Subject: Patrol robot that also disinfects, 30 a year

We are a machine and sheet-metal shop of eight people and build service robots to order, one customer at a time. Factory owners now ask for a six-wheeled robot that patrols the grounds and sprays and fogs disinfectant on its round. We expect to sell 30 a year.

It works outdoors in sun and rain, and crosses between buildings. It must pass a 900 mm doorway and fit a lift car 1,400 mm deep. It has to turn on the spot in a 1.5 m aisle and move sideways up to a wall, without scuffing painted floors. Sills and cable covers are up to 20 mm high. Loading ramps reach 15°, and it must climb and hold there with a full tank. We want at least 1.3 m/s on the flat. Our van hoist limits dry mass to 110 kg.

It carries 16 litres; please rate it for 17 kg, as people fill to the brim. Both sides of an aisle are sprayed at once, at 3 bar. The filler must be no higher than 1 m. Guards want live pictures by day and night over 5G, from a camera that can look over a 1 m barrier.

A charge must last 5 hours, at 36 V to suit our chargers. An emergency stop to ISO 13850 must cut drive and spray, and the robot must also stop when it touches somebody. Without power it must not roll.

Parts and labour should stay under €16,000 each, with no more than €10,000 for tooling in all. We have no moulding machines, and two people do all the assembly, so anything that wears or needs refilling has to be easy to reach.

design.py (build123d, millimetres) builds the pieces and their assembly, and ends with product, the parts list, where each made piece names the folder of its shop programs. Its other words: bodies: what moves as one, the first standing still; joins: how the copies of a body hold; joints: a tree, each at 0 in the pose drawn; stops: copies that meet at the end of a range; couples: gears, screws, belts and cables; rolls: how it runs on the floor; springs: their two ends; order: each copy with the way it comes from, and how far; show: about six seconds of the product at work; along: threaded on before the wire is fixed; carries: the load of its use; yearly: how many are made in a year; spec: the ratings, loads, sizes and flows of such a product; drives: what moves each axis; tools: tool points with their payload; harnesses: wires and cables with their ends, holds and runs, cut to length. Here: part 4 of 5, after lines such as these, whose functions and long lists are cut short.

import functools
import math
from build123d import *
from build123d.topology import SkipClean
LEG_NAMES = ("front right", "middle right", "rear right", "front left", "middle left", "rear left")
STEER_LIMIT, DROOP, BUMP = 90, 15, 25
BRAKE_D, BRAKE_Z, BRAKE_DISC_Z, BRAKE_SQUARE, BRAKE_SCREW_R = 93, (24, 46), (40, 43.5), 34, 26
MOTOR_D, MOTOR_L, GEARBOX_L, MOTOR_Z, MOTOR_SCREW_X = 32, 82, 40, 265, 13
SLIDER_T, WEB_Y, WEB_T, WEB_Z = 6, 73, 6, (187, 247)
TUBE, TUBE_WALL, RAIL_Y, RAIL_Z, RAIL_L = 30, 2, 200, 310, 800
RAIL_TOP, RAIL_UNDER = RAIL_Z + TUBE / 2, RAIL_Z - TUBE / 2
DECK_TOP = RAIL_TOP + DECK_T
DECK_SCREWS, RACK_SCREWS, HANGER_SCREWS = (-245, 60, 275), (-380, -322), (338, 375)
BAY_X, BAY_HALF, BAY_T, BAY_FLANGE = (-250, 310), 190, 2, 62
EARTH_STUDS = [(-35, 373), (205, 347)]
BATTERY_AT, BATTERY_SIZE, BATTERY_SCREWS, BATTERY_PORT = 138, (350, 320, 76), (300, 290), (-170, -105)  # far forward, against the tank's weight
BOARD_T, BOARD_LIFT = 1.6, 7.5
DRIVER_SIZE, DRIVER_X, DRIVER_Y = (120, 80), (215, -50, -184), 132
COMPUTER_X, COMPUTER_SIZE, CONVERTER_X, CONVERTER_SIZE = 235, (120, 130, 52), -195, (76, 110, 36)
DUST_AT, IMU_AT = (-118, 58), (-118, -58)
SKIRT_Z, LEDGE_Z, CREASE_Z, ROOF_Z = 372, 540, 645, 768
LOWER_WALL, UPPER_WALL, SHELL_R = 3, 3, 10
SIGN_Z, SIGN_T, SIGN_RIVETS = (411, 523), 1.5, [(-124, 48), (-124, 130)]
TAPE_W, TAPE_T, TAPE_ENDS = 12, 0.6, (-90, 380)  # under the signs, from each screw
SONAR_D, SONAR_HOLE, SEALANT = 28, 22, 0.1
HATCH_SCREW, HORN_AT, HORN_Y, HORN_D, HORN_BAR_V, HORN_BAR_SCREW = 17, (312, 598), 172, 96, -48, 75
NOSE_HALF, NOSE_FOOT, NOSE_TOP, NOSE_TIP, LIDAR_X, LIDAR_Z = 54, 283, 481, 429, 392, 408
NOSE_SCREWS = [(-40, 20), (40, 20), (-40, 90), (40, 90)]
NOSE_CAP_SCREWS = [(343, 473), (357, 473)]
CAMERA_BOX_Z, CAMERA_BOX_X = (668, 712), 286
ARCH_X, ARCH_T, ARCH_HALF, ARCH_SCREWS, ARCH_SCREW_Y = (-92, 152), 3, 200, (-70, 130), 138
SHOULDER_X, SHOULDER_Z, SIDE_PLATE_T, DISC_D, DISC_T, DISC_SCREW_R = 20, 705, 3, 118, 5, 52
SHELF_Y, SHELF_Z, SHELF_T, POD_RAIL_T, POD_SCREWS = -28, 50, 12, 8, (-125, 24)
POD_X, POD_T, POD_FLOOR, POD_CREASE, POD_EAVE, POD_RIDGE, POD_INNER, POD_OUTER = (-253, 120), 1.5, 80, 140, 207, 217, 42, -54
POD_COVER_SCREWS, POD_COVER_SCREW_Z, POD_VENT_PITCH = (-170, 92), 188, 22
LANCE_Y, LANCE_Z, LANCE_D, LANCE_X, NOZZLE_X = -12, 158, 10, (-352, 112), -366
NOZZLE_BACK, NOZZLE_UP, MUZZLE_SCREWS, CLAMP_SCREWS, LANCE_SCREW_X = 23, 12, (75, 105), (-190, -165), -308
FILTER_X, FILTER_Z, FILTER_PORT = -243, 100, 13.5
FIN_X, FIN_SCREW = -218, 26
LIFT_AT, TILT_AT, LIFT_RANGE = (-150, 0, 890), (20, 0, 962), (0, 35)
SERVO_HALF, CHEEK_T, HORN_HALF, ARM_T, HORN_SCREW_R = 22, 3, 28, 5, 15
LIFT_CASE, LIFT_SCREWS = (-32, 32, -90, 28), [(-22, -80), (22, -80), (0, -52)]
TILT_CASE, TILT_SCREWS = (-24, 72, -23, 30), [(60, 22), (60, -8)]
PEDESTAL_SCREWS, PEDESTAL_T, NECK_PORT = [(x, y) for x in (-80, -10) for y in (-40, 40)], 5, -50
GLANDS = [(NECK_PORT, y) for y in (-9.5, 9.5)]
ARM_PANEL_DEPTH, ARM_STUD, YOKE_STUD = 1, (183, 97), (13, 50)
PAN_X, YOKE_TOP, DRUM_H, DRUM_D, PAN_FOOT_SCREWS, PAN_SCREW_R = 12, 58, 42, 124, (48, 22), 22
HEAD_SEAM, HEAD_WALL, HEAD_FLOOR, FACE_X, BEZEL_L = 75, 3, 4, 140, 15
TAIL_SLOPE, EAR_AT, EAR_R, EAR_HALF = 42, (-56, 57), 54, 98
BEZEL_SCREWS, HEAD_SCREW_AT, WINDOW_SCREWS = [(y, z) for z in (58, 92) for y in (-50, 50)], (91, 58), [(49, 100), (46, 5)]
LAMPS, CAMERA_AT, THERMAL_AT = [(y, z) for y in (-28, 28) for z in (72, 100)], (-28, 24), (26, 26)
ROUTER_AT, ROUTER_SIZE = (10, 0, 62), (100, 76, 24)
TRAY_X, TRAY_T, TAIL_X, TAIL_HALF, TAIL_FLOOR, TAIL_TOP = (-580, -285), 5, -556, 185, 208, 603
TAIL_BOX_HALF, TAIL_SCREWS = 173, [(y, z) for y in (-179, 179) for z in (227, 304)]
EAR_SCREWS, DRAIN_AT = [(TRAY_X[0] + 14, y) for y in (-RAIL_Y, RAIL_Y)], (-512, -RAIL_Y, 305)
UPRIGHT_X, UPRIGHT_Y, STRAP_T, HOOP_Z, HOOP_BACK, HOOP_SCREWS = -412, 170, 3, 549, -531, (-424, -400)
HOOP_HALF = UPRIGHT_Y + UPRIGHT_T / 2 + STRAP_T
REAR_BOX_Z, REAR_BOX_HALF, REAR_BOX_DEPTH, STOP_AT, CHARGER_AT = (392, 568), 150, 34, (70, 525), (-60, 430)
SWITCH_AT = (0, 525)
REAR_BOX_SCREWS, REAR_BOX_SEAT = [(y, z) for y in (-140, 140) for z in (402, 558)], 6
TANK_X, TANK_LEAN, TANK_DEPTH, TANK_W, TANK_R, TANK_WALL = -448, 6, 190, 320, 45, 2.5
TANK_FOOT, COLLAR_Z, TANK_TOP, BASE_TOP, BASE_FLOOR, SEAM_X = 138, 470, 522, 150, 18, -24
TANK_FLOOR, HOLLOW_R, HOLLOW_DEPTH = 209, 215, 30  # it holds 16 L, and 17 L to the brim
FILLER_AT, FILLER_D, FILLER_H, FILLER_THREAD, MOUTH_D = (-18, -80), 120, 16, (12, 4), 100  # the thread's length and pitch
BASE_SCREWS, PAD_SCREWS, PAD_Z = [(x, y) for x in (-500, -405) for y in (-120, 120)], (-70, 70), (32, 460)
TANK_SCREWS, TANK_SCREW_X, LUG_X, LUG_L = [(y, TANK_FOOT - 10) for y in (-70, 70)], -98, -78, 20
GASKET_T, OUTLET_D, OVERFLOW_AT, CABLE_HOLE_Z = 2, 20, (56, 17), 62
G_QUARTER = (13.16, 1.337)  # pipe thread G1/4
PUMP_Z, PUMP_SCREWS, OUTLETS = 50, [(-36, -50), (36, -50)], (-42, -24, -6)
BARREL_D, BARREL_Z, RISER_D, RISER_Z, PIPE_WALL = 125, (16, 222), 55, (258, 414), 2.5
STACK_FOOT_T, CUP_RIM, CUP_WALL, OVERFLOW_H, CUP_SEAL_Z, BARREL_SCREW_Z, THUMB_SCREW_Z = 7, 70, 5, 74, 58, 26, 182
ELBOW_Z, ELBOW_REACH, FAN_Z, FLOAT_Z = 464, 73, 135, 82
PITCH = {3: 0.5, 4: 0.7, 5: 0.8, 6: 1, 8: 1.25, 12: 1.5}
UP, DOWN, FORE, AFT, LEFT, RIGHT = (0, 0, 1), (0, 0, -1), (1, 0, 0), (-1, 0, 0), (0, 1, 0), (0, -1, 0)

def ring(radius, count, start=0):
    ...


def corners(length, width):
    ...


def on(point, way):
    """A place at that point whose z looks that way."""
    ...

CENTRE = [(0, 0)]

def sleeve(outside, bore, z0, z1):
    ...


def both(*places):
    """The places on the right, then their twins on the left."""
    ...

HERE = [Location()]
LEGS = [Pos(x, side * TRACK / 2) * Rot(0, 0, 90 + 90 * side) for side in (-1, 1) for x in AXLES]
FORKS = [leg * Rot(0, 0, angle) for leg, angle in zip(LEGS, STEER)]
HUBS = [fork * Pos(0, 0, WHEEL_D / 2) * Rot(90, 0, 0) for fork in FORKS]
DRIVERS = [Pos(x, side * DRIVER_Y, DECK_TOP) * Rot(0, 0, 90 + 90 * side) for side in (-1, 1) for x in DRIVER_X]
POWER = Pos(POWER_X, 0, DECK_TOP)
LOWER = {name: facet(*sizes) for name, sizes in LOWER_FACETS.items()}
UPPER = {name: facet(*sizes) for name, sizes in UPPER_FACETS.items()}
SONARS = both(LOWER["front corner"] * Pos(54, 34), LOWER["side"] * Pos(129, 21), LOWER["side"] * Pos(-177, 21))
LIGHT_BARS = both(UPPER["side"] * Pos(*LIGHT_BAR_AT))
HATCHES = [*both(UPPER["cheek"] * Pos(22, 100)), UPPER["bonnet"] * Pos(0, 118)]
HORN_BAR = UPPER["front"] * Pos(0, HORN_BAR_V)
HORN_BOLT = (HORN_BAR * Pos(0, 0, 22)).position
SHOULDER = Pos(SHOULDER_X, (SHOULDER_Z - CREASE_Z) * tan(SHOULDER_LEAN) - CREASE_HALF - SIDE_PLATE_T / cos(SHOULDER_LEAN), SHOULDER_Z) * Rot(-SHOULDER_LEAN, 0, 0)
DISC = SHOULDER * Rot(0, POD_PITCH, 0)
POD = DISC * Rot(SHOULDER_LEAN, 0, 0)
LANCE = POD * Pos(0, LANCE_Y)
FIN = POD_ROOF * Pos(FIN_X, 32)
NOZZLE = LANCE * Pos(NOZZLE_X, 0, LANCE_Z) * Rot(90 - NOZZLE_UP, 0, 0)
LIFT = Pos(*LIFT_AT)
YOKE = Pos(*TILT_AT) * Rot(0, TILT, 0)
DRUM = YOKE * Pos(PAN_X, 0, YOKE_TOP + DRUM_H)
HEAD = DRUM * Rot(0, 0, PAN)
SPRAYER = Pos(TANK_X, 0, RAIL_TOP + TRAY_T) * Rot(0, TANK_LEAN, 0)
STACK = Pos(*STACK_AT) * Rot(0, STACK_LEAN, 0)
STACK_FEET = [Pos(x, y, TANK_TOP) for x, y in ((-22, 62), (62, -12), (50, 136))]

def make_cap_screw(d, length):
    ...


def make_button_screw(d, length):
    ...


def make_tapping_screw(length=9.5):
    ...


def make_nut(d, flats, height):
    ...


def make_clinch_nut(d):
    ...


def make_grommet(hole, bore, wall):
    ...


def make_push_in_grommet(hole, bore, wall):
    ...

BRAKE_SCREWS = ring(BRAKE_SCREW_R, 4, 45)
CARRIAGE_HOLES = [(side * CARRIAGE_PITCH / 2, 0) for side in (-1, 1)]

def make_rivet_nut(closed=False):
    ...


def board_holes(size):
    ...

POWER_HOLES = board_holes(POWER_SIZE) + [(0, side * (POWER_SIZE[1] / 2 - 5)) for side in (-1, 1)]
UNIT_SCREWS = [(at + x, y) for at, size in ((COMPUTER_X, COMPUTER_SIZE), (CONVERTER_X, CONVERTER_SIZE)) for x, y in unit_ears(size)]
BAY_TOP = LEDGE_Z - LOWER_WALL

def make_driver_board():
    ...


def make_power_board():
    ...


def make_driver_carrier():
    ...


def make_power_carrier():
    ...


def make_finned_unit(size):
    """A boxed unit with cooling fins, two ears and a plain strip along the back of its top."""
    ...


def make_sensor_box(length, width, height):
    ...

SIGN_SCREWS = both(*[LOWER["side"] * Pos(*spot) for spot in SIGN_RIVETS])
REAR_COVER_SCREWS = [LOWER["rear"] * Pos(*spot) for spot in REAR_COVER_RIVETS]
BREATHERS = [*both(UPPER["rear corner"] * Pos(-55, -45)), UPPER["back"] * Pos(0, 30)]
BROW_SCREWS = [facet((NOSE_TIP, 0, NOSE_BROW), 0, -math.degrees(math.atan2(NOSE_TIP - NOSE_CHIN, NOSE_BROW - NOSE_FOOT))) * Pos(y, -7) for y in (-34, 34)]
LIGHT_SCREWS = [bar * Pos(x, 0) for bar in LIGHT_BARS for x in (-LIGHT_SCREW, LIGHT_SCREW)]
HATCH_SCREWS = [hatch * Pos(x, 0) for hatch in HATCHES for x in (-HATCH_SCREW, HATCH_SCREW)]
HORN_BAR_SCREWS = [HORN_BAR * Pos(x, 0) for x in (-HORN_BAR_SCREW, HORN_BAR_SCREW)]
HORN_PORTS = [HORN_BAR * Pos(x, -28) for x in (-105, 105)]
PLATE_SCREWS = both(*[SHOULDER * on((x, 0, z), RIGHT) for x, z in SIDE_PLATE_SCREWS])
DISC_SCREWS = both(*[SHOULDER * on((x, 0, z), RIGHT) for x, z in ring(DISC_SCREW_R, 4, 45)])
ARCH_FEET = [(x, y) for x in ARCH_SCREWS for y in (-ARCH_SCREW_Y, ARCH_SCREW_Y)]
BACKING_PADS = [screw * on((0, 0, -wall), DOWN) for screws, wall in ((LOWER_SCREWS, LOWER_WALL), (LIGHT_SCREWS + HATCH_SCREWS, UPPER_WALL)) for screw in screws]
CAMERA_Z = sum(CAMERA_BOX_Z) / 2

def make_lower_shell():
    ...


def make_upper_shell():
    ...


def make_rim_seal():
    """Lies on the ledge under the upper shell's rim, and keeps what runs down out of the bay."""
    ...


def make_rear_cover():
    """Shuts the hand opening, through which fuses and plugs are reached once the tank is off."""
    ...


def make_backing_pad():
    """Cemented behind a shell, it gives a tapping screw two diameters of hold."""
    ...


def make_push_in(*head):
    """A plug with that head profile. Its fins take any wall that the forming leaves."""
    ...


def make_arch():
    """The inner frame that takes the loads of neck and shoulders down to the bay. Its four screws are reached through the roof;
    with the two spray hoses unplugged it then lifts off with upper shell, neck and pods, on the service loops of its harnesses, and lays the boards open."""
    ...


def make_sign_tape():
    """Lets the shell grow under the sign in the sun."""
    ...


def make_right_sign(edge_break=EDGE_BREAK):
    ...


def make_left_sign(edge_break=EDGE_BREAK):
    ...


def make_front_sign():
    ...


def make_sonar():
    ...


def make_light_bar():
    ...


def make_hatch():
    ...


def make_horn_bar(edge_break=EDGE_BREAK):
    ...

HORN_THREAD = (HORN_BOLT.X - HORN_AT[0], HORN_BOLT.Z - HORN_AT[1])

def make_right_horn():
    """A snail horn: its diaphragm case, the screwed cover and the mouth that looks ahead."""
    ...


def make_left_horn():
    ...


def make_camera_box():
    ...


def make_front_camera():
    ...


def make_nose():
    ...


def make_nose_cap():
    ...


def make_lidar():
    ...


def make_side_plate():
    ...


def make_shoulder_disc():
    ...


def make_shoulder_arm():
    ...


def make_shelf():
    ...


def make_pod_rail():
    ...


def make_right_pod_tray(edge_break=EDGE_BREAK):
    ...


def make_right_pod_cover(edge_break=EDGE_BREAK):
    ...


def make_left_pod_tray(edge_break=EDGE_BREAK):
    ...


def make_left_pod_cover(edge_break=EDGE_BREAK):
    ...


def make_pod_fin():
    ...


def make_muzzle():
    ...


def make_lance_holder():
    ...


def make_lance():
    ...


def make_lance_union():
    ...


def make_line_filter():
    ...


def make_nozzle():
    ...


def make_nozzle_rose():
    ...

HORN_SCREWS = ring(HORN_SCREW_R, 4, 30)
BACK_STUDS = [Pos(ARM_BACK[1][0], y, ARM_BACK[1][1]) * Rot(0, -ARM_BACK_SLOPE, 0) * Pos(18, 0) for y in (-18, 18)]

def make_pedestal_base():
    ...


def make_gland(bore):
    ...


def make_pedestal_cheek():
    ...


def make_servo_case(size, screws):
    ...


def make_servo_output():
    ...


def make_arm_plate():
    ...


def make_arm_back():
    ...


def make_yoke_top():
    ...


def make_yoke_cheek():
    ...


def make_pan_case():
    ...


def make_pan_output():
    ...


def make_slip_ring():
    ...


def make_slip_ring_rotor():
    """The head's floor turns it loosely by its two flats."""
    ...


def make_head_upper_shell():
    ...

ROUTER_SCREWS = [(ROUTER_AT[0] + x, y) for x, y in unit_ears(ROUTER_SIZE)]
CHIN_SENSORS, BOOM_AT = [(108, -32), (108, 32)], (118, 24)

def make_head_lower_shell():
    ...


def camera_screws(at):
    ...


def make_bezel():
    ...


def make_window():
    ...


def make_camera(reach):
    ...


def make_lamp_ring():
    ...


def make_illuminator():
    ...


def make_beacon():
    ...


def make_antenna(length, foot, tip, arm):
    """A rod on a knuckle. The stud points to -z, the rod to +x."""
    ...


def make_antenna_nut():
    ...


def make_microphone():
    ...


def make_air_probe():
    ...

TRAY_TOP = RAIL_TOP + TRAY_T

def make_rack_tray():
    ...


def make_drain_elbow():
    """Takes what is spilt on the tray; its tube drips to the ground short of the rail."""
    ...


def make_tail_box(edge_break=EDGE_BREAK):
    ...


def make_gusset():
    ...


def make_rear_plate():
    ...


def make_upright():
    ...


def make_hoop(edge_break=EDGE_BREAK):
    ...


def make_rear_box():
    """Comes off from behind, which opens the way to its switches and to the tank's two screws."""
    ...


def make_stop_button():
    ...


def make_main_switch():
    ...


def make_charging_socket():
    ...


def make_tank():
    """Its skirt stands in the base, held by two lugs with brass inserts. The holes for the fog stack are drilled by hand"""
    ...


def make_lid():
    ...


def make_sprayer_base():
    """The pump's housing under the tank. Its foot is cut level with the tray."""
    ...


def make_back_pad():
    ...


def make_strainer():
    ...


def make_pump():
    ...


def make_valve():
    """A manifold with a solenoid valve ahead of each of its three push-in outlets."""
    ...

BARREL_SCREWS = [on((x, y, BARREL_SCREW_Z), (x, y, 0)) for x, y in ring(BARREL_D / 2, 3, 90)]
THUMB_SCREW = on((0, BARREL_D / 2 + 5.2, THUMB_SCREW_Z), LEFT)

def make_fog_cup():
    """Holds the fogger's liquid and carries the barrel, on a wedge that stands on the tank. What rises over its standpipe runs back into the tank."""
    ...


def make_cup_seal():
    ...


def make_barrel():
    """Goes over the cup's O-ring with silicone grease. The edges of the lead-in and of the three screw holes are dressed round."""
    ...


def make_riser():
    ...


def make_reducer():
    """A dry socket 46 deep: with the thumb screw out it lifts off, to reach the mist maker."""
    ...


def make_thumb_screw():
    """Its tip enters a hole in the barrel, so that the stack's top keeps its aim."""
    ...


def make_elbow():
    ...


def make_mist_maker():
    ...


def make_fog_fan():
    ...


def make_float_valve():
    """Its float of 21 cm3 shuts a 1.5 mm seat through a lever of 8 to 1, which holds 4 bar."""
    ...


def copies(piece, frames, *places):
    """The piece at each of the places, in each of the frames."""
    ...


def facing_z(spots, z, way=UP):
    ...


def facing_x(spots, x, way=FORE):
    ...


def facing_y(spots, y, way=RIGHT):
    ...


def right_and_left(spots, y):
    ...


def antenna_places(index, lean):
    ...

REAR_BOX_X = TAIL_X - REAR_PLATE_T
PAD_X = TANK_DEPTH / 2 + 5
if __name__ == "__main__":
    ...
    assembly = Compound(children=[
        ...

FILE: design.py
        *copies(make_nut(5, 8, 4.7), both(*facing_y(EARTH_STUDS, -BAY_HALF))),  # Earth nut
        *copies(make_driver_carrier(), DRIVERS),  # Driver carrier
        *copies(make_driver_board(), DRIVERS, Pos(0, 0, BOARD_LIFT)),  # Driver board
        *copies(make_cap_screw(3, 12), DRIVERS, *facing_z(board_holes(DRIVER_SIZE), BOARD_LIFT + BOARD_T)),  # Driver screw
        POWER * make_power_carrier(),  # Power carrier-1
        POWER * Pos(0, 0, BOARD_LIFT) * make_power_board(),  # Power board-1
        *copies(make_cap_screw(3, 12), [POWER], *facing_z(POWER_HOLES, BOARD_LIFT + BOARD_T)),  # Power board screw
        Pos(COMPUTER_X, 0, DECK_TOP) * make_finned_unit(COMPUTER_SIZE),  # Computer-1
        Pos(CONVERTER_X, 0, DECK_TOP) * make_finned_unit(CONVERTER_SIZE),  # Converter-1
        *copies(make_button_screw(4, 8), facing_z(UNIT_SCREWS, DECK_TOP + 2)),  # Unit screw
        *copies(make_clinch_nut(4), facing_z(UNIT_SCREWS, RAIL_TOP, DOWN)),  # Unit nut
        Pos(*DUST_AT, DECK_TOP) * make_sensor_box(38, 48, 21),  # Dust sensor-1
        Pos(*IMU_AT, DECK_TOP) * make_sensor_box(38, 40, 16),  # Inertial sensor-1

        Location() * make_lower_shell(),  # Lower shell-1
        *copies(make_sign_tape(), SIGN_SCREWS),  # Sign tape
        Location() * make_right_sign(),  # Right sign-1
        Location() * make_left_sign(),  # Left sign-1
        *copies(make_tapping_screw(), SIGN_SCREWS, Pos(0, 0, TAPE_T + SIGN_T)),  # Sign screw
        LOWER["rear"] * make_rear_cover(),  # Rear cover-1
        *copies(make_tapping_screw(), REAR_COVER_SCREWS, Pos(0, 0, SIGN_T)),  # Rear cover screw
        Location() * make_rim_seal(),  # Rim seal-1
        *copies(make_sonar(), SONARS),  # Sonar
        Location() * make_nose(),  # Nose-1
        Location() * make_nose_cap(),  # Nose cap-1
        *copies(make_tapping_screw(), facing_y(NOSE_CAP_SCREWS, NOSE_HALF, LEFT)),  # Nose cap screw
        *copies(make_tapping_screw(), [LOWER["front"]], *facing_z(NOSE_SCREWS, -LOWER_WALL, DOWN)),  # Nose screw
        *copies(make_tapping_screw(), BROW_SCREWS),  # Brow screw
        Pos(LIDAR_X, 0, LIDAR_Z) * make_lidar(),  # Lidar-1
        Location() * make_arch(),  # Arch-1
        *copies(make_clinch_nut(5), both(*facing_z([(x, -ARCH_SCREW_Y) for x in ARCH_SCREWS], BAY_TOP - BAY_T, DOWN))),  # Arch nut
        *copies(make_cap_screw(5, 16), facing_z(ARCH_FEET, LEDGE_Z + ARCH_T)),  # Arch screw
        *copies(make_clinch_nut(5), PLATE_SCREWS + DISC_SCREWS, on((0, 0, -SIDE_PLATE_T - UPPER_WALL - ARCH_T), DOWN)),  # Shoulder nut
        *copies(make_clinch_nut(5), facing_z(PEDESTAL_SCREWS, ROOF_Z - UPPER_WALL - ARCH_T, DOWN)),  # Pedestal nut
        Location() * make_upper_shell(),  # Upper shell-1
        *copies(make_push_in((0, 1.5), (5, 1.5), (7.75, 1.2), (7.75, 0)), facing_z(ARCH_FEET, ROOF_Z)),  # Roof plug
        *copies(make_push_in((0, 12), (8, 12, 3), (8, 4), (10, 4), (10, 0)), BREATHERS),  # Breather
        *copies(make_push_in_grommet(16, 5, UPPER_WALL), HORN_PORTS, Pos(0, 0, -UPPER_WALL)),  # Horn grommet
        *copies(make_backing_pad(), BACKING_PADS),  # Backing pad
        *copies(make_light_bar(), LIGHT_BARS),  # Light bar
        *copies(make_tapping_screw(13), LIGHT_SCREWS, Pos(0, 0, 4)),  # Light bar screw
        *copies(make_hatch(), HATCHES, Pos(0, 0, SEALANT)),  # Hatch
        *copies(make_tapping_screw(), HATCH_SCREWS, Pos(0, 0, 3 + SEALANT)),  # Hatch screw
        HORN_BAR * make_horn_bar(),  # Horn bar-1
        *copies(make_button_screw(5, 12), HORN_BAR_SCREWS, on((0, 0, -UPPER_WALL), DOWN)),  # Horn bar screw
        *copies(make_clinch_nut(5), HORN_BAR_SCREWS, Pos(0, 0, STRAP_T)),  # Horn bar nut
        Pos(HORN_AT[0], -HORN_Y, HORN_AT[1]) * make_right_horn(),  # Right horn-1
        Pos(HORN_AT[0], HORN_Y, HORN_AT[1]) * make_left_horn(),  # Left horn-1
        *copies(make_button_screw(6, 10), both(on((HORN_BOLT.X, 3 - HORN_Y, HORN_BOLT.Z), LEFT))),  # Horn screw
        UPPER["bonnet"] * make_front_sign(),  # Front sign-1
        Location() * make_camera_box(),  # Camera box-1
        Pos(CAMERA_BOX_X, 0, CAMERA_Z) * make_front_camera(),  # Front camera-1

        *copies(make_side_plate(), both(SHOULDER * Pos(0, SIDE_PLATE_T / 2))),  # Side plate
        *copies(make_button_screw(5, 16), PLATE_SCREWS),  # Side plate screw
        *copies(make_shoulder_disc(), both(DISC * Pos(0, -DISC_T / 2))),  # Shoulder disc
        *copies(make_button_screw(5, 20), DISC_SCREWS, Pos(0, 0, DISC_T)),  # Pitch screw
        *copies(make_shoulder_arm(), both(POD * Rot(0, 0, 90))),  # Shoulder arm
        *copies(make_shelf(), both(POD * Pos(0, SHELF_Y, SHELF_Z))),  # Shelf
        *copies(make_pod_rail(), both(POD * Pos(0, SHELF_Y, SHELF_Z + SHELF_T))),  # Pod rail
        *copies(sleeve(20, 5.3, SHELF_Z + SHELF_T + POD_RAIL_T - POD_FLOOR, 0), both(*[POD * Pos(x, SHELF_Y, POD_FLOOR) for x in POD_SCREWS])),  # Pod spacer
        *copies(make_cap_screw(5, 30), both(*[POD * Pos(x, SHELF_Y, POD_FLOOR + POD_T) for x in POD_SCREWS])),  # Pod screw
        both(POD)[0] * make_right_pod_tray(),  # Right pod tray-1
        both(POD)[1] * make_left_pod_tray(),  # Left pod tray-1
        both(POD)[0] * make_right_pod_cover(),  # Right pod cover-1
        both(POD)[1] * make_left_pod_cover(),  # Left pod cover-1
        *copies(make_clinch_nut(4), both(*[POD * on((x, POD_INNER - 2 * POD_T, POD_COVER_SCREW_Z), RIGHT) for x in POD_COVER_SCREWS])),  # Pod cover nut
        *copies(make_cap_screw(4, 8), both(*[POD * on((x, POD_INNER, POD_COVER_SCREW_Z), LEFT) for x in POD_COVER_SCREWS])),  # Pod cover screw
        *copies(make_pod_fin(), both(POD * FIN)),  # Pod fin
        *copies(make_button_screw(4, 6), both(*[POD * FIN * Pos(x, -8, 2) for x in (-FIN_SCREW, FIN_SCREW)])),  # Fin screw
        *copies(make_clinch_nut(4), both(*[POD * FIN * on((x, -8, -POD_T), DOWN) for x in (-FIN_SCREW, FIN_SCREW)])),  # Fin nut
        *copies(make_muzzle(), both(LANCE)),  # Muzzle
        *copies(make_lance_holder(), both(LANCE)),  # Lance holder
        *copies(make_tapping_screw(), both(*[LANCE * on((x, 0, POD_FLOOR), DOWN) for x in MUZZLE_SCREWS + CLAMP_SCREWS])),  # Holder screw
        *copies(make_lance(), both(LANCE * Pos(0, 0, LANCE_Z))),  # Lance
        *copies(sleeve(6, 5, -8, 0), both(LANCE * Pos(LANCE_SCREW_X, 0, LANCE_Z + 16))),  # Lance insert
        *copies(make_cap_screw(5, 16), both(LANCE * Pos(LANCE_SCREW_X, 0, LANCE_Z + LANCE_D / 2 + 16))),  # Lance screw
        *copies(make_lance_union(), both(LANCE * on((LANCE_X[1], 0, LANCE_Z), FORE))),  # Lance union
        *copies(make_line_filter(), both(LANCE * Pos(FILTER_X, 0, FILTER_Z))),  # Line filter
        *copies(make_nozzle(), both(NOZZLE)),  # Nozzle
        *copies(make_nozzle_rose(), both(NOZZLE * Rot(0, -NOZZLE_BACK, 0))),  # Nozzle rose

        Pos(0, 0, ROOF_Z) * make_pedestal_base(),  # Pedestal base-1
        *copies(make_pedestal_cheek(), both(LIFT * Pos(0, -SERVO_HALF - CHEEK_T / 2))),  # Pedestal cheek
        *copies(make_cap_screw(5, 18), facing_z(PEDESTAL_SCREWS, ROOF_Z + PEDESTAL_T)),  # Pedestal screw
        Pos(*GLANDS[0], ROOF_Z + PEDESTAL_T) * make_gland(4.6),  # Neck gland-1
        Pos(*GLANDS[1], ROOF_Z + PEDESTAL_T) * make_gland(2.8),  # Network gland-1
        LIFT * make_servo_case(LIFT_CASE, LIFT_SCREWS),  # Lift servo-1
        LIFT * make_servo_output(),  # Lift servo output-1
        *copies(make_button_screw(4, 10), [LIFT], *right_and_left(LIFT_SCREWS, SERVO_HALF + CHEEK_T)),  # Lift servo screw
        *copies(make_arm_plate(), both(LIFT * Pos(0, -HORN_HALF - ARM_T / 2))),  # Arm plate
        LIFT * make_arm_back(),  # Arm back-1
        *copies(make_cap_screw(4, 10), [LIFT, Pos(*TILT_AT)], *right_and_left(HORN_SCREWS, HORN_HALF + ARM_T)),  # Arm screw
        *copies(sleeve(12, 6.4, 0, 1.6), [LIFT, Pos(*TILT_AT)], *right_and_left(CENTRE, HORN_HALF + ARM_T)),  # Arm washer
        *copies(make_cap_screw(6, 16), [LIFT, Pos(*TILT_AT)], *right_and_left(CENTRE, HORN_HALF + ARM_T + 1.6)),  # Arm centre screw
        *copies(make_cap_screw(4, 6), [LIFT], *right_and_left([ARM_STUD], HORN_HALF + ARM_T), *BACK_STUDS),  # Arm blanking screw
        *copies(make_button_screw(4, 6), [YOKE], *right_and_left([YOKE_STUD], SERVO_HALF + CHEEK_T)),  # Yoke blanking screw
        YOKE * make_servo_case(TILT_CASE, TILT_SCREWS),  # Tilt servo-1
        Pos(*TILT_AT) * make_servo_output(),  # Tilt servo output-1
        YOKE * make_yoke_top(),  # Yoke top-1
        *copies(make_yoke_cheek(), both(YOKE * Pos(0, -SERVO_HALF - CHEEK_T / 2))),  # Yoke cheek
        *copies(make_button_screw(4, 10), [YOKE], *right_and_left(TILT_SCREWS, SERVO_HALF + CHEEK_T)),  # Tilt servo screw
        DRUM * make_pan_case(),  # Pan actuator-1
        *copies(make_button_screw(4, 10), [DRUM], *facing_z(corners(*PAN_FOOT_SCREWS), -DRUM_H - CHEEK_T, DOWN)),  # Pan foot screw
        HEAD * make_pan_output(),  # Pan actuator output-1
        DRUM * make_slip_ring(),  # Slip ring-1
        HEAD * make_slip_ring_rotor(),  # Slip ring rotor-1

        HEAD * make_head_lower_shell(),  # Head lower shell-1
        *copies(make_button_screw(4, 10), [HEAD], *facing_z(ring(PAN_SCREW_R, 4, 45), HEAD_FLOOR)),  # Pan screw
        HEAD * make_head_upper_shell(),  # Head upper shell-1
        *copies(make_tapping_screw(), [HEAD], *right_and_left([HEAD_SCREW_AT], 69)),  # Head screw
        HEAD * make_bezel(),  # Bezel-1
        *copies(make_tapping_screw(), [HEAD], *facing_x(BEZEL_SCREWS, FACE_X + 3)),  # Bezel screw
        HEAD * Pos(FACE_X + BEZEL_L - 2, 0) * make_window(),  # Window-1
        *copies(make_tapping_screw(), [HEAD], *facing_x(WINDOW_SCREWS, FACE_X + BEZEL_L)),  # Window screw
        HEAD * Pos(FACE_X, *CAMERA_AT) * make_camera(12),  # Camera-1
        HEAD * Pos(FACE_X + 3, *CAMERA_AT) * make_lamp_ring(),  # Lamp ring-1
        HEAD * Pos(FACE_X, *THERMAL_AT) * make_camera(26),  # Thermal camera-1
        *copies(make_button_screw(3, 8), [HEAD], *facing_x(camera_screws(CAMERA_AT), FACE_X + 4.6), *facing_x(camera_screws(THERMAL_AT), FACE_X + 3)),  # Camera screw
        HEAD * Pos(FACE_X, 0) * make_illuminator(),  # Illuminator-1
        HEAD * Pos(*ROUTER_AT) * make_finned_unit(ROUTER_SIZE),  # Router-1
        *copies(make_tapping_screw(), [HEAD], *facing_z(ROUTER_SCREWS, ROUTER_AT[2] + 2)),  # Router screw
        *copies(make_beacon(), [HEAD], *right_and_left([EAR_AT], EAR_HALF)),  # Beacon
        *copies(sleeve(22, 16, -4, 0), [HEAD], *right_and_left([EAR_AT], EAR_HALF - HEAD_WALL)),  # Beacon nut
        *copies(make_antenna(186, 16, 13, 24), [HEAD], *antenna_places(0, -13)),  # Mobile antenna
        *copies(make_antenna(88, 10, 9, 30), [HEAD], *antenna_places(1, -6)),  # Short antenna
        *copies(make_antenna(112, 12, 8, 30), [HEAD], *antenna_places(2, 5)),  # Long antenna

        *copies(make_antenna_nut(), [HEAD], *[place * Pos(0, 0, -5) for k in range(3) for place in antenna_places(k, 0)]),  # Antenna nut
        *copies(make_microphone(), [HEAD], *facing_z(CHIN_SENSORS, -18)),  # Microphone
        HEAD * Pos(BOOM_AT[0], 72, BOOM_AT[1]) * Rot(0, 6, 0) * make_air_probe(),  # Air probe-1

        Location() * make_rack_tray(),  # Rack tray-1
        *copies(make_cap_screw(5, 16), both(*facing_z([(x, -RAIL_Y) for x in RACK_SCREWS], TRAY_TOP))),  # Rack screw
        Location() * make_tail_box(),  # Tail box-1
        *copies(make_gusset(), both(Pos(-485, -TAIL_BOX_HALF) * Rot(0, 0, -90))),  # Gusset
        *copies(make_button_screw(5, 16), facing_z(EAR_SCREWS, TRAY_TOP)),  # Ear screw
        Pos(*DRAIN_AT) * make_drain_elbow(),  # Drain elbow-1
        on(DRAIN_AT, FORE) * sleeve(15, 10.9, 40, 76),  # Drain coupling-1
        on(DRAIN_AT, FORE) * sleeve(11, 8, 62, 102),  # Drain tube-1
        Pos(TAIL_X, 0) * make_rear_plate(),  # Rear plate-1
        *copies(make_button_screw(4, 16), facing_x(TAIL_SCREWS, REAR_BOX_X, AFT)),  # Tail screw
        *copies(make_upright(), both(Pos(0, -UPRIGHT_Y))),  # Upright
        Location() * make_hoop(),  # Hoop-1
        *copies(make_button_screw(5, 8), right_and_left([(x, HOOP_Z) for x in HOOP_SCREWS], HOOP_HALF)),  # Hoop screw
        Pos(REAR_BOX_X, 0) * make_rear_box(),  # Rear box-1
        *copies(make_cap_screw(3, 10), facing_x(REAR_BOX_SCREWS, REAR_BOX_X - REAR_BOX_SEAT, AFT)),  # Rear box screw
        on((REAR_BOX_X - REAR_BOX_DEPTH, *STOP_AT), AFT) * make_stop_button(),  # Stop button-1
        on((REAR_BOX_X - REAR_BOX_DEPTH, *SWITCH_AT), AFT) * make_main_switch(),  # Main switch-1
        Pos(REAR_BOX_X - REAR_BOX_DEPTH, *CHARGER_AT) * Rot(0, -90, 0) * make_charging_socket(),  # Charging socket-1
        *copies(sleeve(29, 22, 0, 6), facing_x([STOP_AT, CHARGER_AT, SWITCH_AT], REAR_BOX_X - REAR_BOX_DEPTH + 3)),  # Panel nut

        SPRAYER * make_sprayer_base(),  # Sprayer base-1
        *copies(make_button_screw(4, 8), facing_z(BASE_SCREWS, TRAY_TOP + 3)),  # Base screw
        SPRAYER * make_pump(),  # Pump-1
        *copies(make_tapping_screw(), [SPRAYER], *facing_z(PUMP_SCREWS, BASE_FLOOR + 3)),  # Pump screw
        SPRAYER * Pos(0, 0, PUMP_Z) * make_valve(),  # Valve-1
        SPRAYER * make_tank(),  # Tank-1
        *copies(make_button_screw(5, 35), [SPRAYER], *facing_x(TANK_SCREWS, TANK_SCREW_X, AFT)),  # Tank screw
        *copies(make_grommet(OUTLET_D, 15, TANK_WALL), [SPRAYER], Pos(0, 0, TANK_FLOOR), Pos(*OVERFLOW_AT, TANK_TOP - TANK_WALL)),  # Outlet grommet
        SPRAYER * Pos(0, 0, TANK_FLOOR) * make_strainer(),  # Strainer-1
        SPRAYER * Pos(*FILLER_AT, TANK_TOP + FILLER_H) * make_lid(),  # Tank lid-1
        SPRAYER * Pos(*FILLER_AT, TANK_TOP + FILLER_H) * sleeve(FILLER_D - 0.2, MOUTH_D, 0, GASKET_T),  # Lid gasket-1
        SPRAYER * Pos(PAD_X, 0) * make_back_pad(),  # Back pad-1
        *copies(make_tapping_screw(), [SPRAYER], *facing_x([(y, PAD_Z[0] + 10) for y in PAD_SCREWS], PAD_X + 3)),  # Pad screw
        STACK * make_fog_cup(),  # Fog cup-1
        *copies(make_rivet_nut(True), [SPRAYER], *STACK_FEET),  # Stack nut
        *copies(make_cap_screw(5, 18), [SPRAYER], *[foot * Pos(0, 0, STACK_FOOT_T) for foot in STACK_FEET]),  # Fog cup screw
        STACK * Pos(0, 0, BARREL_Z[0]) * make_mist_maker(),  # Mist maker-1
        STACK * Pos(0, 0, CUP_SEAL_Z) * make_cup_seal(),  # Cup seal-1
        STACK * make_barrel(),  # Barrel-1
        *copies(make_tapping_screw(), [STACK], *BARREL_SCREWS),  # Barrel screw
        STACK * on((0, BARREL_D / 2, FAN_Z), LEFT) * make_fog_fan(),  # Fog fan-1
        STACK * make_float_valve(),  # Float valve-1
        STACK * make_reducer(),  # Pipe reducer-1
        STACK * THUMB_SCREW * make_thumb_screw(),  # Thumb screw-1
        STACK * make_riser(),  # Riser-1
        STACK * make_elbow(),  # Elbow-1
    ])


# ---- Pieces

STEEL, ALLOY, PLATE, NYLON = "mild steel S235", "aluminium 6061-T6", "aluminium 5052-H32", "PA12"
BLACK, DYED, WHITE, BLUE = "#1b1b1e paint", "#222226 plastic", "white plastic", "#1683e6 plastic"


def made(material, finish, *names):
    return {name: {"folder": name.lower().replace(" ", "_"), "material": material, "finish": finish} for name in names}


def standard(size, *names):
    return {name: {"bought": size, **({"finish": "stainless steel"} if size.startswith("ISO") else {})} for name in names}


def unit(name, material, finish, grams, threads=(), **more):
    return {"bought": name, "material": material, "finish": finish, "grams": grams, **({"threads": list(threads)} if threads else {}), **more}


def point(place, *local):
    return [round(v, 3) for v in (place * Pos(*local or (0, 0, 0))).position]


def heading(place, way):
    return [round(v, 6) for v in (place * Pos(*way)).position - place.position]


def threads(d, places, depth, pitch=None, male=False):
    """Threads that run inward from each place."""
    return [{"male": male, "d": d, "pitch": pitch or PITCH[d], "from": point(place), "to": point(place, 0, 0, -depth)} for place in places]


HUB_MOTOR = "frameless outrunner hub motor 36 V 250 W, stator 104 x 38, 27 slots, 30 magnets, 6.8 N m rated, 20 N m peak"
WHEEL_BRAKE = "spring-applied disc brake 93 x 22, 12 N m, for a square hub, 24 V, holds open on 5 W"
STEERING_MOTOR = "planetary gear motor 32 mm, 82 long, 36 V 30 W, three steel stages 132:1, 3.6 N m at 55 rpm"
ANGLE_SENSOR = "hollow-shaft absolute magnetic encoder, bore 12, 12 bit, 5 V"
THRUST_BEARING = "thrust ball bearing 51104, 20 x 35 x 10"
GUIDE = "profile rail 15, low, 132 long, with two short carriages, each 5.35 kN, static 9.4 kN"
DAMPER = "oil damper with spring seats and a microcellular bump stop, 149 between eyes, stroke 50"
LIFT_SERVO = "worm servo actuator 24 V 20 W, 20 N m, 15 deg/s, self-locking, absolute encoder, CAN"
TILT_SERVO = "worm servo actuator 24 V 12 W, 6 N m, 30 deg/s, self-locking, absolute encoder, CAN"
PAN_ACTUATOR = "hollow-shaft servo actuator 24 V 8 W, 80:1, 2 N m, 60 deg/s, absolute encoder, CAN"
SLIP_RING = "capsule slip ring 24, Ethernet and two 2 A circuits, with leads"
NOZZLE_UNIT = "shrouded anti-drip spray nozzle 1.5 L/min at 3 bar, push-fit 10"
KNAPSACK = "electric knapsack sprayer 16 L, without battery, straps and lance"
CAMERA_UNIT = "USB camera 1080p 5 V 2 W with infrared lamp ring"
HORN_THREADS = threads(4, right_and_left(HORN_SCREWS, HORN_HALF), 5.8) + threads(6, right_and_left(CENTRE, HORN_HALF), 12)
ANTENNA_STUD = threads(6.35, HERE, 9, 0.706, True)  # SMA, 1/4-36
ANTENNA_NAMES = ("Mobile antenna", "Short antenna", "Long antenna")

PIECES = {
    **made(STEEL, BLACK, "Rail", "Cross member", "Crush sleeve", "Battery tub", "Tub end", "Right hanger", "Left hanger", "Wheel carrier",
           "Horn bar", "Post lug", "Lug sleeve", "Hanger cheek", "Hanger brace"),
    **made(ALLOY, "#d9d9e0 paint", "Bumper bar", "Bumper lug"),
    **made(ALLOY, BLACK, "Wheel shell", "Wheel cover", "Lower housing", "Upper housing", "Leg post", "Slider web", "Slider plate", "Strut stud"),
    **made(PLATE, BLACK, "Deck", "Right bay wall", "Left bay wall", "Bay end", "Arch", "Hatch", "Side plate", "Shoulder disc", "Shoulder arm", "Shelf", "Pod rail",
           "Right pod tray", "Left pod tray", "Right pod cover", "Left pod cover", "Pedestal base", "Pedestal cheek", "Arm plate", "Arm back", "Yoke top", "Yoke cheek",
           "Belly plate", "Rear cover", "Rack tray", "Tail box", "Gusset", "Rear plate", "Upright", "Hoop"),
    **made(PLATE, "white paint", "Right sign", "Left sign", "Front sign"),
    **made("stainless steel 303", "stainless steel", "Axle", "Axle spacer"),
    **made("stainless steel 304", "stainless steel", "Lance"),
    **made("alloy steel 42CrMo4", "blackened steel", "Steering shaft", "Steering gear", "Pinion", "Cross pin"),
    **made("spring steel", BLACK, "Spring", "Rear spring"),
    **made("ABS", BLACK, "Lower shell", "Upper shell"),
    **made(NYLON, BLACK, "Nose", "Nose cap", "Camera box", "Head lower shell", "Head upper shell", "Bezel"),
    **made(NYLON, DYED, "Hall carrier", "Cable cover", "Motor cover", "Tie collar", "Driver carrier", "Power carrier", "Pod fin", "Muzzle", "Lance holder", "Rear box"),
    **made(NYLON, "#363b45 plastic", "Hub cap"),
    **made(NYLON, WHITE, "Fog cup"),
    **made("foam", "black rubber", "Rim seal"),  # closed-cell EPDM
    **made("ABS", "black plastic", "Backing pad"),
    **made("PVC", WHITE, "Barrel", "Riser"),
    **made("acrylic", "clear", "Window"),
    **made("FR4", "green", "Hall board", "Driver board", "Power board"),
    **made("rubber PU", "black rubber", "Buffer"),  # 80 Shore A
    **standard("ISO4762 M3x10", "Motor cover screw", "Rear box screw"),
    **standard("ISO4762 M3x12", "Driver screw", "Power board screw"),
    **standard("ISO4762 M3x16", "Motor screw"),
    **standard("ISO4762 M4x6", "Arm blanking screw"),
    **standard("ISO4762 M4x8", "Pod cover screw"),
    **standard("ISO4762 M4x10", "Arm screw"),
    **standard("ISO4762 M4x12", "Brake screw"),
    **standard("ISO4762 M4x16", "Housing screw", "Guide screw"),
    **standard("ISO4762 M5x12", "Bumper screw"),
    **standard("ISO4762 M5x16", "Arch screw", "Hanger screw", "Deck screw", "Rack screw", "Lance screw"),
    **standard("ISO4762 M5x18", "Pedestal screw", "Fog cup screw"),
    **standard("ISO4762 M5x30", "Pod screw"),
    **standard("ISO4762 M6x16", "Arm centre screw"),
    **standard("ISO4762 M8x35", "Lug bolt"),
    **standard("ISO4762 M8x45", "Post bolt"),
    **standard("ISO7380 M3x8", "Camera screw"),
    **standard("ISO7380 M3x16", "Cable cover screw"),
    **standard("ISO7380 M4x6", "Fin screw", "Yoke blanking screw"),
    **standard("ISO7380 M4x8", "Unit screw", "Base screw"),
    **standard("ISO7380 M4x10", "Wheel screw", "Carriage screw", "Lift servo screw", "Tilt servo screw", "Pan foot screw", "Pan screw"),
    **standard("ISO7380 M4x16", "Tail screw"),
    **standard("ISO7380 M5x8", "Hoop screw", "Belly screw"),
    **standard("ISO7380 M5x10", "Battery screw", "Earth stud"),
    **standard("ISO7380 M5x12", "Horn bar screw"),
    **standard("ISO7380 M5x16", "Slider screw", "Side plate screw", "Ear screw"),
    **standard("ISO7380 M5x20", "Pitch screw"),
    **standard("ISO7380 M5x35", "Tank screw"),
    **standard("ISO7380 M6x10", "Horn screw"),
    **standard("ISO7380 M6x30", "Foot strut screw"),
    **standard("ISO7380 M6x40", "Top strut screw"),
    **standard("ISO10642 M5x16", "Flange screw"),
    **standard("ISO4035 M16x1.5", "Axle nut"),
    **standard("ISO4032 M5", "Earth nut"),
    **standard("ISO7089 M6", "Arm washer"),
    **standard("ORING 115x3", "Cup seal"),
    **standard("TAPPING 2.9x9.5", "Sign screw", "Nose screw", "Hatch screw", "Holder screw", "Head screw", "Bezel screw", "Window screw", "Router screw",
               "Nose cap screw", "Brow screw", "Rear cover screw", "Pump screw", "Pad screw", "Barrel screw"),
    **standard("TAPPING 2.9x13", "Light bar screw"),
    **standard("BEARING 698", "Pinion bearing inner ring", "Pinion bearing outer ring"),
    **standard("BEARING 6001", "Shell bearing inner ring", "Shell bearing outer ring", "Top bearing inner ring", "Top bearing outer ring"),
    **standard("BEARING 6003", "Cover bearing inner ring", "Cover bearing outer ring"),
    **standard("BEARING 6005", "Main bearing inner ring", "Main bearing outer ring"),
    **standard("INSERT M5x8", "Lance insert"),
    **standard("CLINCH M4", "Pod cover nut", "Fin nut", "Unit nut"),
    **standard("CLINCH M5", "Arch nut", "Shoulder nut", "Pedestal nut", "Horn bar nut", "Belly nut"),
    "Rivet nut": unit("blind rivet nut M5, countersunk head, sheet 1.5-3, steel", "steel", "zinc steel", 1.6, threads(5, [Pos(0, 0, -4.5)], 5.5)),
    "Tyre": unit("solid rubber tyre 165 x 68 for a 122 mm rim", "rubber NR", "#303238 rubber", 520),
    "Hub rotor": unit(HUB_MOTOR, "steel", "steel", 620),
    "Hub stator": unit(HUB_MOTOR, "steel", "copper", 1350),
    "Wheel brake": unit(WHEEL_BRAKE, "steel", "zinc steel", 760, threads(4, facing_z(BRAKE_SCREWS, BRAKE_Z[0], DOWN), 8)),
    "Brake disc": unit(WHEEL_BRAKE, "steel", "blackened steel", 45),
    "Key": unit("parallel key DIN 6885 A 5 x 5 x 18", "steel", "steel", 3.3),
    "Stator key": unit("parallel key DIN 6885 A 6 x 6 x 18", "steel", "steel", 4.7),
    "Axle bush": unit("plain plastic bush 8 x 10 x 6", "POM", "grey plastic", 0.2),
    "Gear washer": unit("plain thrust washer 20 x 36 x 1.5", "POM", "grey plastic", 1.5),
    "Support ring": unit("support ring DIN 988 S 20 x 28 x 2", "spring steel", "steel", 4.7),
    "Circlip": unit("external circlip DIN 471 17 x 1", "spring steel", "blackened steel", 0.9, flexible=True),
    "Shaft seal": unit("shaft seal 25 x 47 x 7", "rubber NBR", "black rubber", 12),
    "Thrust bearing shaft ring": unit(THRUST_BEARING, "bearing steel 100Cr6", "steel", 14.8),
    "Thrust bearing balls": unit(THRUST_BEARING, "bearing steel 100Cr6", "steel", 9.8),
    "Thrust bearing housing ring": unit(THRUST_BEARING, "bearing steel 100Cr6", "steel", 14.4),
    "Steering motor": unit(STEERING_MOTOR, "steel", "steel", 260, threads(3, facing_z(ring(MOTOR_SCREW_X, 2), 0, DOWN), 6)),
    "Steering motor shaft": unit(STEERING_MOTOR, "steel", "steel", 5.5),
    "Angle sensor": unit(ANGLE_SENSOR, "PA6", "black plastic", 6),
    "Angle sensor magnet": unit(ANGLE_SENSOR, "steel", "steel", 5),
    "Guide rail": unit(GUIDE, "bearing steel", "blackened steel", 165),
    "Guide carriage": unit(GUIDE, "bearing steel", "blackened steel", 90, threads(4, facing_y(CARRIAGE_HOLES, WEB_Y + WEB_T), 6)),
    "Damper body": unit(DAMPER, "aluminium", "#55575c paint", 60),
    "Damper rod": unit(DAMPER, "steel", "blackened steel", 60),
    "Bump stop": unit(DAMPER, "PU foam", "black rubber", 3.2),
    "Safety edge": unit("rubber safety edge 38 x 32, 750 long, normally closed, self-adhesive", "rubber EPDM", "#3c4046 rubber", 620),
    "Battery": unit("lithium battery 36 V 30 Ah with 35 A fuse and a protection board that reports charge and temperature by CAN", "aluminium", "#27406e paint", 10000, threads(5, facing_z(corners(*BATTERY_SCREWS), 0, DOWN), 10)),
    "Leg grommet": unit("slit rubber grommet for a 40 mm hole, 40 x 7, 2 mm panel", "rubber EPDM", "black rubber", 10),
    "Sonar grommet": unit("slit rubber grommet for a 12 mm hole, 12 x 4, 2 mm panel", "rubber EPDM", "black rubber", 1),
    "Horn grommet": unit("push-in rubber grommet for a 16 mm hole, 16 x 5, panel 3 to 5", "rubber EPDM", "black rubber", 2, flexible=True),
    "Roof plug": unit("finned hole plug 12 mm, flat head 15.5, panel 2 to 6", "PA6", "black plastic", 0.64),
    "Breather": unit("push-in membrane vent 12 mm, panel 2 to 6", "PA6", "black plastic", 3),
    "Neck gland": unit("cable gland M12 x 1.5, IP68, for 3.5 to 7", "PA6", "black plastic", 4, threads(12, HERE, 8, male=True)),
    "Network gland": unit("cable gland M12 x 1.5, IP68, for 2 to 5", "PA6", "black plastic", 4, threads(12, HERE, 8, male=True)),
    "Computer": unit("fanless computer 12 V 25 W with CAN, Ethernet and USB", "aluminium", "aluminium", 900),
    "Converter": unit("DC-DC converter 36 V to 24 V 7 A and 12 V 15 A", "aluminium", "aluminium", 480),
    "Dust sensor": unit("laser PM2.5 sensor 5 V 0.5 W", "ABS", "steel", 40),
    "Inertial sensor": unit("inertial measuring unit 5 V 0.3 W", "aluminium", "orange paint", 45),
    "Sign tape": unit("double-sided acrylic foam tape 12 x 0.6, 470 long", "foam", "black rubber", 2.3),
    "Sonar": unit("ultrasonic range sensor 5 V, snap-in 22, panel 2 to 6", "ABS", WHITE, 14),
    "Lidar": unit("scanning lidar 5 V 2 W, 30 m, USB", "ABS", "black plastic", 130),
    "Light bar": unit("six-lens LED light bar 12 V 6 W", "PC", "#c9cde0 plastic", 70),
    "Right horn": unit("snail horn 12 V 18 W, low tone", "ABS", DYED, 260, threads(6, facing_y([HORN_THREAD], 0, LEFT), 10)),
    "Left horn": unit("snail horn 12 V 18 W, high tone", "ABS", DYED, 260, threads(6, facing_y([HORN_THREAD], 0), 10)),
    "Front camera": unit("wide-angle USB camera 5 V 1 W", "ABS", "black plastic", 15),
    "Pod spacer": unit("aluminium spacer 20 x 5.3 x 10", "aluminium", BLACK, 8),
    "Lance union": unit("push-fit reducing union 10 to 8", "PP", "#e8481c plastic", 6),
    "Line filter": unit("line filter with check valve, two push-in ports 8", "PA6", "black plastic", 30),
    "Nozzle": unit(NOZZLE_UNIT, "PP", "#f8501e plastic", 70),
    "Nozzle rose": unit(NOZZLE_UNIT, "PP", WHITE, 6),
    "Lift servo": unit(LIFT_SERVO, "aluminium", BLACK, 850, threads(4, right_and_left(LIFT_SCREWS, SERVO_HALF), 9)),
    "Lift servo output": unit(LIFT_SERVO, "steel", "blackened steel", 190, HORN_THREADS),
    "Tilt servo": unit(TILT_SERVO, "aluminium", BLACK, 450, threads(4, right_and_left(TILT_SCREWS, SERVO_HALF), 9)),
    "Tilt servo output": unit(TILT_SERVO, "aluminium", BLACK, 75, HORN_THREADS),
    "Pan actuator": unit(PAN_ACTUATOR, "aluminium", BLACK, 380, threads(4, facing_z(corners(*PAN_FOOT_SCREWS), -DRUM_H, DOWN), 9)),
    "Pan actuator output": unit(PAN_ACTUATOR, "aluminium", "aluminium", 80, threads(4, facing_z(ring(PAN_SCREW_R, 4, 45), 0), 8)),
    "Camera": unit(CAMERA_UNIT, "aluminium", BLACK, 70, threads(3, facing_x(camera_screws((0, 0)), 0), 7)),
    "Lamp ring": unit(CAMERA_UNIT, "PC", "#b8b8bd plastic", 5),
    "Thermal camera": unit("USB thermal camera 5 V 1.5 W", "aluminium", BLACK, 90, threads(3, facing_x(camera_screws((0, 0)), 0), 7)),
    "Illuminator": unit("four-lens infrared LED illuminator 12 V 3 W with light sensor", "PC", "#b8b8bd plastic", 35),
    "Router": unit("5G and Wi-Fi gateway 12 V 8 W with USB hub, sensor inputs and lamp outputs", "aluminium", "aluminium", 260),
    "Beacon": unit("LED beacon 12 V 1 W, stud M16", "PC", "#f5301a plastic", 45, threads(16, HERE, 8, 1.5, True)),
    "Beacon nut": unit("plastic ring nut M16 x 1.5", "PA6", "black plastic", 1, threads(16, HERE, 4, 1.5)),
    "Mobile antenna": unit("5G antenna 195 long with bulkhead stud and lead", "ABS", WHITE, 30, ANTENNA_STUD),
    "Short antenna": unit("Wi-Fi antenna 95 long with bulkhead stud and lead", "ABS", "black plastic", 11, ANTENNA_STUD),
    "Long antenna": unit("remote-control antenna 120 long with bulkhead stud and lead", "ABS", "black plastic", 14, ANTENNA_STUD),
    "Antenna nut": unit("SMA bulkhead nut 1/4-36", "brass", "brass", 0.4, threads(6.35, [Pos(0, 0, 2)], 2, 0.706)),
    "Microphone": unit("outdoor microphone capsule 5 V", "ABS", DYED, 18),
    "Air probe": unit("air temperature and humidity probe 5 V", "ABS", DYED, 16),
    "Drain elbow": unit("rubber elbow 15, self-adhesive flange", "rubber EPDM", "black rubber", 24),
    "Drain coupling": unit("hose coupling 15 x 11", "PVC", "#a9c8ee plastic", 4),
    "Drain tube": unit("drain tube 11 x 8", "PVC", "black plastic", 5),
    "Slip ring": unit(SLIP_RING, "PA6", "black plastic", 22),
    "Slip ring rotor": unit(SLIP_RING, "PA6", "black plastic", 5),
    "Stop button": unit("emergency stop button 22 mm, 40 mm head, twist release, 2 NC, short body", "PA6", "red plastic", 28, threads(22, HERE, 13, 1.5, True)),
    "Main switch": unit("rotary main switch 22 mm, 48 V 16 A, short body", "PA6", "black plastic", 24, threads(22, HERE, 13, 1.5, True)),
    "Charging socket": unit("charging socket 42 V 8 A in a surface box with a sprung cap, stud M22", "PA6", DYED, 110, threads(22, HERE, 13, 1.5, True)),
    "Panel nut": unit("plastic ring nut M22 x 1.5", "PA6", "black plastic", 2, threads(22, [Pos(0, 0, 6)], 6, 1.5)),
    "Pump": unit("diaphragm pump 12 V 36 W, 3 L/min, 4 bar, with pressure switch and dry-run cut-out", "PP", "black plastic", 560,
                 threads(G_QUARTER[0], facing_y([(0, PUMP_Z)], 32, LEFT), 10, G_QUARTER[1], True)),
    "Valve": unit("manifold with three solenoid valves 12 V 4 W, normally closed, push-in outlets 8", "PP", "grey plastic", 240, threads(G_QUARTER[0], facing_y(CENTRE, 22), 12, G_QUARTER[1])),
    "Tank": unit(KNAPSACK, "HDPE", BLUE, 1250, threads(5, facing_x(TANK_SCREWS, LUG_X, AFT), LUG_L) + threads(FILLER_D, [Pos(*FILLER_AT, TANK_TOP + FILLER_H)], *FILLER_THREAD, True)),
    "Tank lid": unit(KNAPSACK, "PP", "#a5e887 plastic", 90, threads(FILLER_D, HERE, *FILLER_THREAD)),
    "Lid gasket": unit(KNAPSACK, "rubber EPDM", "black rubber", 8),
    "Sprayer base": unit(KNAPSACK, "PP", BLUE, 650),
    "Back pad": unit(KNAPSACK, "PP", "#b5ad45 plastic", 220),
    "Strainer": unit("tank outlet with strainer, barb 16, stem 12", "PP", WHITE, 8),
    "Outlet grommet": unit("EPDM tank seal for a 15 mm pipe in a 20 mm hole, 2.5 mm wall", "rubber EPDM", "black rubber", 2, flexible=True),
    "Stack nut": unit("closed-end blind rivet nut M5, countersunk head, sheet 1.5-3.5, stainless", "stainless steel 316", "stainless steel", 2.2, threads(5, [Pos(0, 0, -4.5)], 8)),
    "Mist maker": unit("three-disc ultrasonic mist maker 24 V 48 W with level sensor", "ABS", "grey plastic", 220),
    "Fog fan": unit("splash-proof duct fan 40 with finger guard, 24 V 2 W", "ABS", "black plastic", 25),
    "Float valve": unit("miniature float valve, seat 1.5, 4 bar, push-in 8", "PVC", "grey plastic", 14),
    "Thumb screw": unit("knurled thumb screw DIN 653 M4 x 10", "stainless steel 303", "stainless steel", 6, threads(4, HERE, 10, male=True)),
    "Pipe reducer": unit("PVC reducing socket 125 x 55", "PVC", WHITE, 170, threads(4, [THUMB_SCREW], 5)),
    "Elbow": unit("PVC elbow 55, 90 degrees", "PVC", WHITE, 170),
}


# ---- Bodies, joins and order


def lot(name, count, index=0):
    """The names of the copies in one of several like sub-assemblies."""
    return [f"{name}-{index * count + k + 1}" for k in range(count)]


def of(index, *names):
    """The copies of one sub-assembly; a name may come with its count there."""
    return [copy for name in names for copy in lot(*(name if isinstance(name, tuple) else (name, 1)), index)]


def put(names, way=None, travel=60, frame=Location()):
    step = {"put": [names] if isinstance(names, str) else names}
    return {**step, "from": heading(frame, way), "travel": travel} if way else step


def each(names, places, travel=25):
    """One step for each copy, along the z of its own place."""
    return [put(name, UP, travel, place) for name, place in zip(names, places)]


def from_inside(names, places, off=15):
    """One step for each copy: up into a shell, then against its wall."""
    return [{"put": [name], "path": [heading(place, (0, 0, off)), [0, 0, -240]]} for name, place in zip(names, places)]


def aside(name, steps, way, travel, frame=Location()):
    return [{"group": name, "steps": steps}, put("@" + name, way, travel, frame)]


def leg_bodies(k):
    name = LEG_NAMES[k]
    return {
        f"{name} leg": of(k, ("Guide carriage", 2), "Slider web", ("Slider plate", 2), ("Strut stud", 2), ("Carriage screw", 4), ("Slider screw", 4), ("Damper body", 2), ("Foot strut screw", 2),
                          "Lower housing", "Upper housing", ("Housing screw", 3), "Shaft seal", "Main bearing outer ring", "Thrust bearing housing ring", "Thrust bearing balls", "Top bearing outer ring",
                          "Pinion bearing outer ring", "Steering motor", ("Motor screw", 2), "Angle sensor", "Tie collar", "Motor cover", ("Motor cover screw", 4)),
        f"{name} pinion": of(k, "Steering motor shaft", "Pinion", "Pinion bearing inner ring"),
        f"{name} fork": of(k, "Steering shaft", "Key", "Gear washer", "Steering gear", "Circlip", "Main bearing inner ring", "Thrust bearing shaft ring", "Top bearing inner ring",
                           "Angle sensor magnet", "Wheel carrier", ("Flange screw", 6), "Cable cover", ("Cable cover screw", 2), "Support ring",
                           "Axle", "Axle bush", "Axle spacer", "Axle nut", "Stator key", "Hub stator", "Wheel brake", ("Brake screw", 4), "Hall carrier", "Hall board", "Shell bearing inner ring", "Cover bearing inner ring"),
        f"{name} wheel": of(k, "Tyre", "Wheel shell", "Wheel cover", ("Wheel screw", 6), "Hub cap", "Hub rotor", "Brake disc", "Shell bearing outer ring", "Cover bearing outer ring"),
    }


def leg_springs(k):
    return lot("Rear spring", 2, k // 3) if k % 3 == 2 else lot("Spring", 2, k - k // 3)


def leg_joins(k):
    # The flat drives the pinion; its glue is retaining compound, which takes up the slip fit's play
    # The wheel cover is bedded in liquid gasket, and all ball bearings are sealed on both sides
    pairs = [("Tyre", "Wheel shell", "glue"), ("Hub cap", "Wheel shell", "glue"), ("Hub rotor", "Wheel shell", "glue"), ("Hub stator", "Axle", "press"), ("Axle bush", "Axle", "press"),
             ("Hall carrier", "Hub stator", "glue"), ("Hall board", "Hall carrier", "glue"), ("Pinion bearing outer ring", "Lower housing", "press"),
             ("Shell bearing outer ring", "Wheel shell", "press"), ("Shell bearing inner ring", "Axle", "press"), ("Cover bearing outer ring", "Wheel cover", "press"),
             ("Cover bearing inner ring", "Axle", "press"), ("Shaft seal", "Lower housing", "press"),
             ("Main bearing outer ring", "Lower housing", "press"), ("Main bearing inner ring", "Steering shaft", "press"), ("Thrust bearing shaft ring", "Steering shaft", "press"),
             ("Thrust bearing housing ring", "Lower housing", "glue"), ("Top bearing outer ring", "Upper housing", "press"), ("Top bearing inner ring", "Steering shaft", "press"),
             ("Circlip", "Steering shaft", "snap"), ("Angle sensor", "Upper housing", "glue"), ("Angle sensor magnet", "Steering shaft", "glue"), ("Pinion", "Steering motor shaft", "glue"),
             ("Cross pin", "Leg post", "press"), ("Lug sleeve", "Post lug", "weld"), ("Tie collar", "Steering motor", "glue")]
    plates = lot("Slider plate", 2, k)
    return [*[[*of(k, a, b), how] for a, b, how in pairs], *[[plate, *of(k, "Slider web"), "weld"] for plate in plates],
            *[[stud, plate, "weld"] for stud, plate in zip(lot("Strut stud", 2, k), plates)], *[[buffer, *of(k, "Leg post"), "glue"] for buffer in lot("Buffer", 2, k)]]


def leg_order(k):
    name, leg, fork, hub = LEG_NAMES[k], LEGS[k], FORKS[k], HUBS[k]
    step = lambda frame, way, travel, *names: put(of(k, *names), way, travel, frame)
    rings = lambda bearing: (f"{bearing} bearing inner ring", f"{bearing} bearing outer ring")
    sides = lambda piece, count, travel: [put(lot(piece, count, 2 * k + i), way, travel, leg) for i, way in enumerate((FORE, AFT))]
    wheel = [put(of(k, "Wheel shell")), step(hub, DOWN, 80, *rings("Shell")),
             *aside(f"{name} stator", [put(of(k, "Axle")), step(hub, DOWN, 20, "Axle bush"), step(hub, FORE, 20, "Stator key"), step(hub, UP, 80, "Hub stator", "Hub rotor"), step(hub, UP, 30, "Wheel brake", "Brake disc"),
                                       step(hub, DOWN, 80, ("Brake screw", 4)), step(hub, DOWN, 50, "Hall carrier"), step(hub, DOWN, 50, "Hall board")], DOWN, 90, hub),
             *aside(f"{name} cover", [put(of(k, "Wheel cover")), step(hub, UP, 20, *rings("Cover"))], DOWN, 50, hub),
             step(hub, DOWN, 20, ("Wheel screw", 6)), step(hub, UP, 90, "Tyre"), step(hub, UP, 30, "Hub cap"), step(hub, DOWN, 30, "Axle spacer")]
    top = [put(of(k, "Upper housing")), step(leg, DOWN, 80, *rings("Top")), step(leg, UP, 60, "Steering motor", "Steering motor shaft"),
           step(leg, DOWN, 90, ("Motor screw", 2)), step(leg, DOWN, 70, "Pinion")]
    # The shaft stands on its flange while its bearings are pressed on. A slotted 1 mm shim on the flange then pushes seal and outer ring into the housing, so no force passes the balls
    spindle = [put(of(k, "Steering shaft")), step(leg, UP, 125, "Shaft seal"), step(leg, UP, 115, *rings("Main")), step(leg, UP, 100, "Support ring"),
               step(leg, UP, 100, "Thrust bearing shaft ring", "Thrust bearing balls", "Thrust bearing housing ring")]
    steering = [put(of(k, "Lower housing")), *aside(f"{name} spindle", spindle, DOWN, 125, leg), step(leg, UP, 20, *rings("Pinion")),
                step(leg, UP, 85, "Gear washer"), step(fork, FORE, 20, "Key"), step(leg, UP, 85, "Steering gear"), step(leg, UP, 60, "Circlip"),
                *aside(f"{name} gear case", top, UP, 95), step(leg, DOWN, 45, ("Housing screw", 3)), step(leg, UP, 100, "Angle sensor", "Angle sensor magnet"), step(leg, UP, 30, "Tie collar"),
                step(leg, DOWN, 30, "Wheel carrier"), step(leg, DOWN, 25, ("Flange screw", 6)),
                *aside(f"{name} hub", wheel, UP, 110, hub), step(hub, DOWN, 20, "Axle nut"), step(fork, LEFT, 60, "Cable cover"), step(fork, LEFT, 20, ("Cable cover screw", 2)),
                step(leg, UP, 70, "Motor cover"), step(leg, UP, 85, ("Motor cover screw", 4))]
    guide_screws, upper_carriage = lot("Guide screw", 3, k), lot("Guide carriage", 2, k)[1]
    post = [put(of(k, "Leg post")), step(leg, FORE, 80, "Cross pin"), step(leg, RIGHT, 40, "Guide rail", ("Guide carriage", 2)),
            put(guide_screws[::2], RIGHT, 45, leg), {**put(guide_screws[1], RIGHT, 45, leg), "aside": {upper_carriage: [0, 0, BUMP]}},
            step(leg, RIGHT, 20, ("Buffer", 2))]
    slider = [put(of(k, "Slider web")), *sides("Slider plate", 1, 20), *sides("Strut stud", 1, 20)]
    rod = lambda i: aside(f"{name} rod {i + 1}", [put(of(2 * k + i, "Damper rod")), put(of(2 * k + i, "Bump stop"), DOWN, 80)], UP, 90)
    struts = [line for i, way in enumerate((FORE, AFT)) for line in aside(
        f"{name} strut {i + 1}", [put(of(2 * k + i, "Damper body")), put(leg_springs(k)[i], UP, 60), *rod(i)], way, 40, leg)]
    return [*aside(f"{name} post", post, RIGHT, 40, leg), step(leg, LEFT, 50, ("Post bolt", 2), "Lug bolt"), *aside(f"{name} slider", slider, RIGHT, 50, leg),
            step(leg, RIGHT, 70, ("Carriage screw", 4)), *struts, *sides("Top strut screw", 1, 45), *sides("Foot strut screw", 1, 35),
            *aside(f"{name} steering unit", steering, RIGHT, 120, leg), *sides("Slider screw", 2, 20)]


def pod_pieces(k):
    side = ("Right", "Left")[k]
    return [f"{side} pod tray-1", f"{side} pod cover-1", *of(k, "Shoulder disc", "Shoulder arm", "Shelf", "Pod rail", ("Pod spacer", 2), ("Pod screw", 2), ("Pod cover nut", 2), ("Pod cover screw", 2), "Pod fin",
            ("Fin nut", 2), ("Fin screw", 2), "Muzzle", "Lance holder", ("Holder screw", 4), "Lance", "Lance insert", "Lance screw", "Lance union", "Line filter", "Nozzle", "Nozzle rose")]
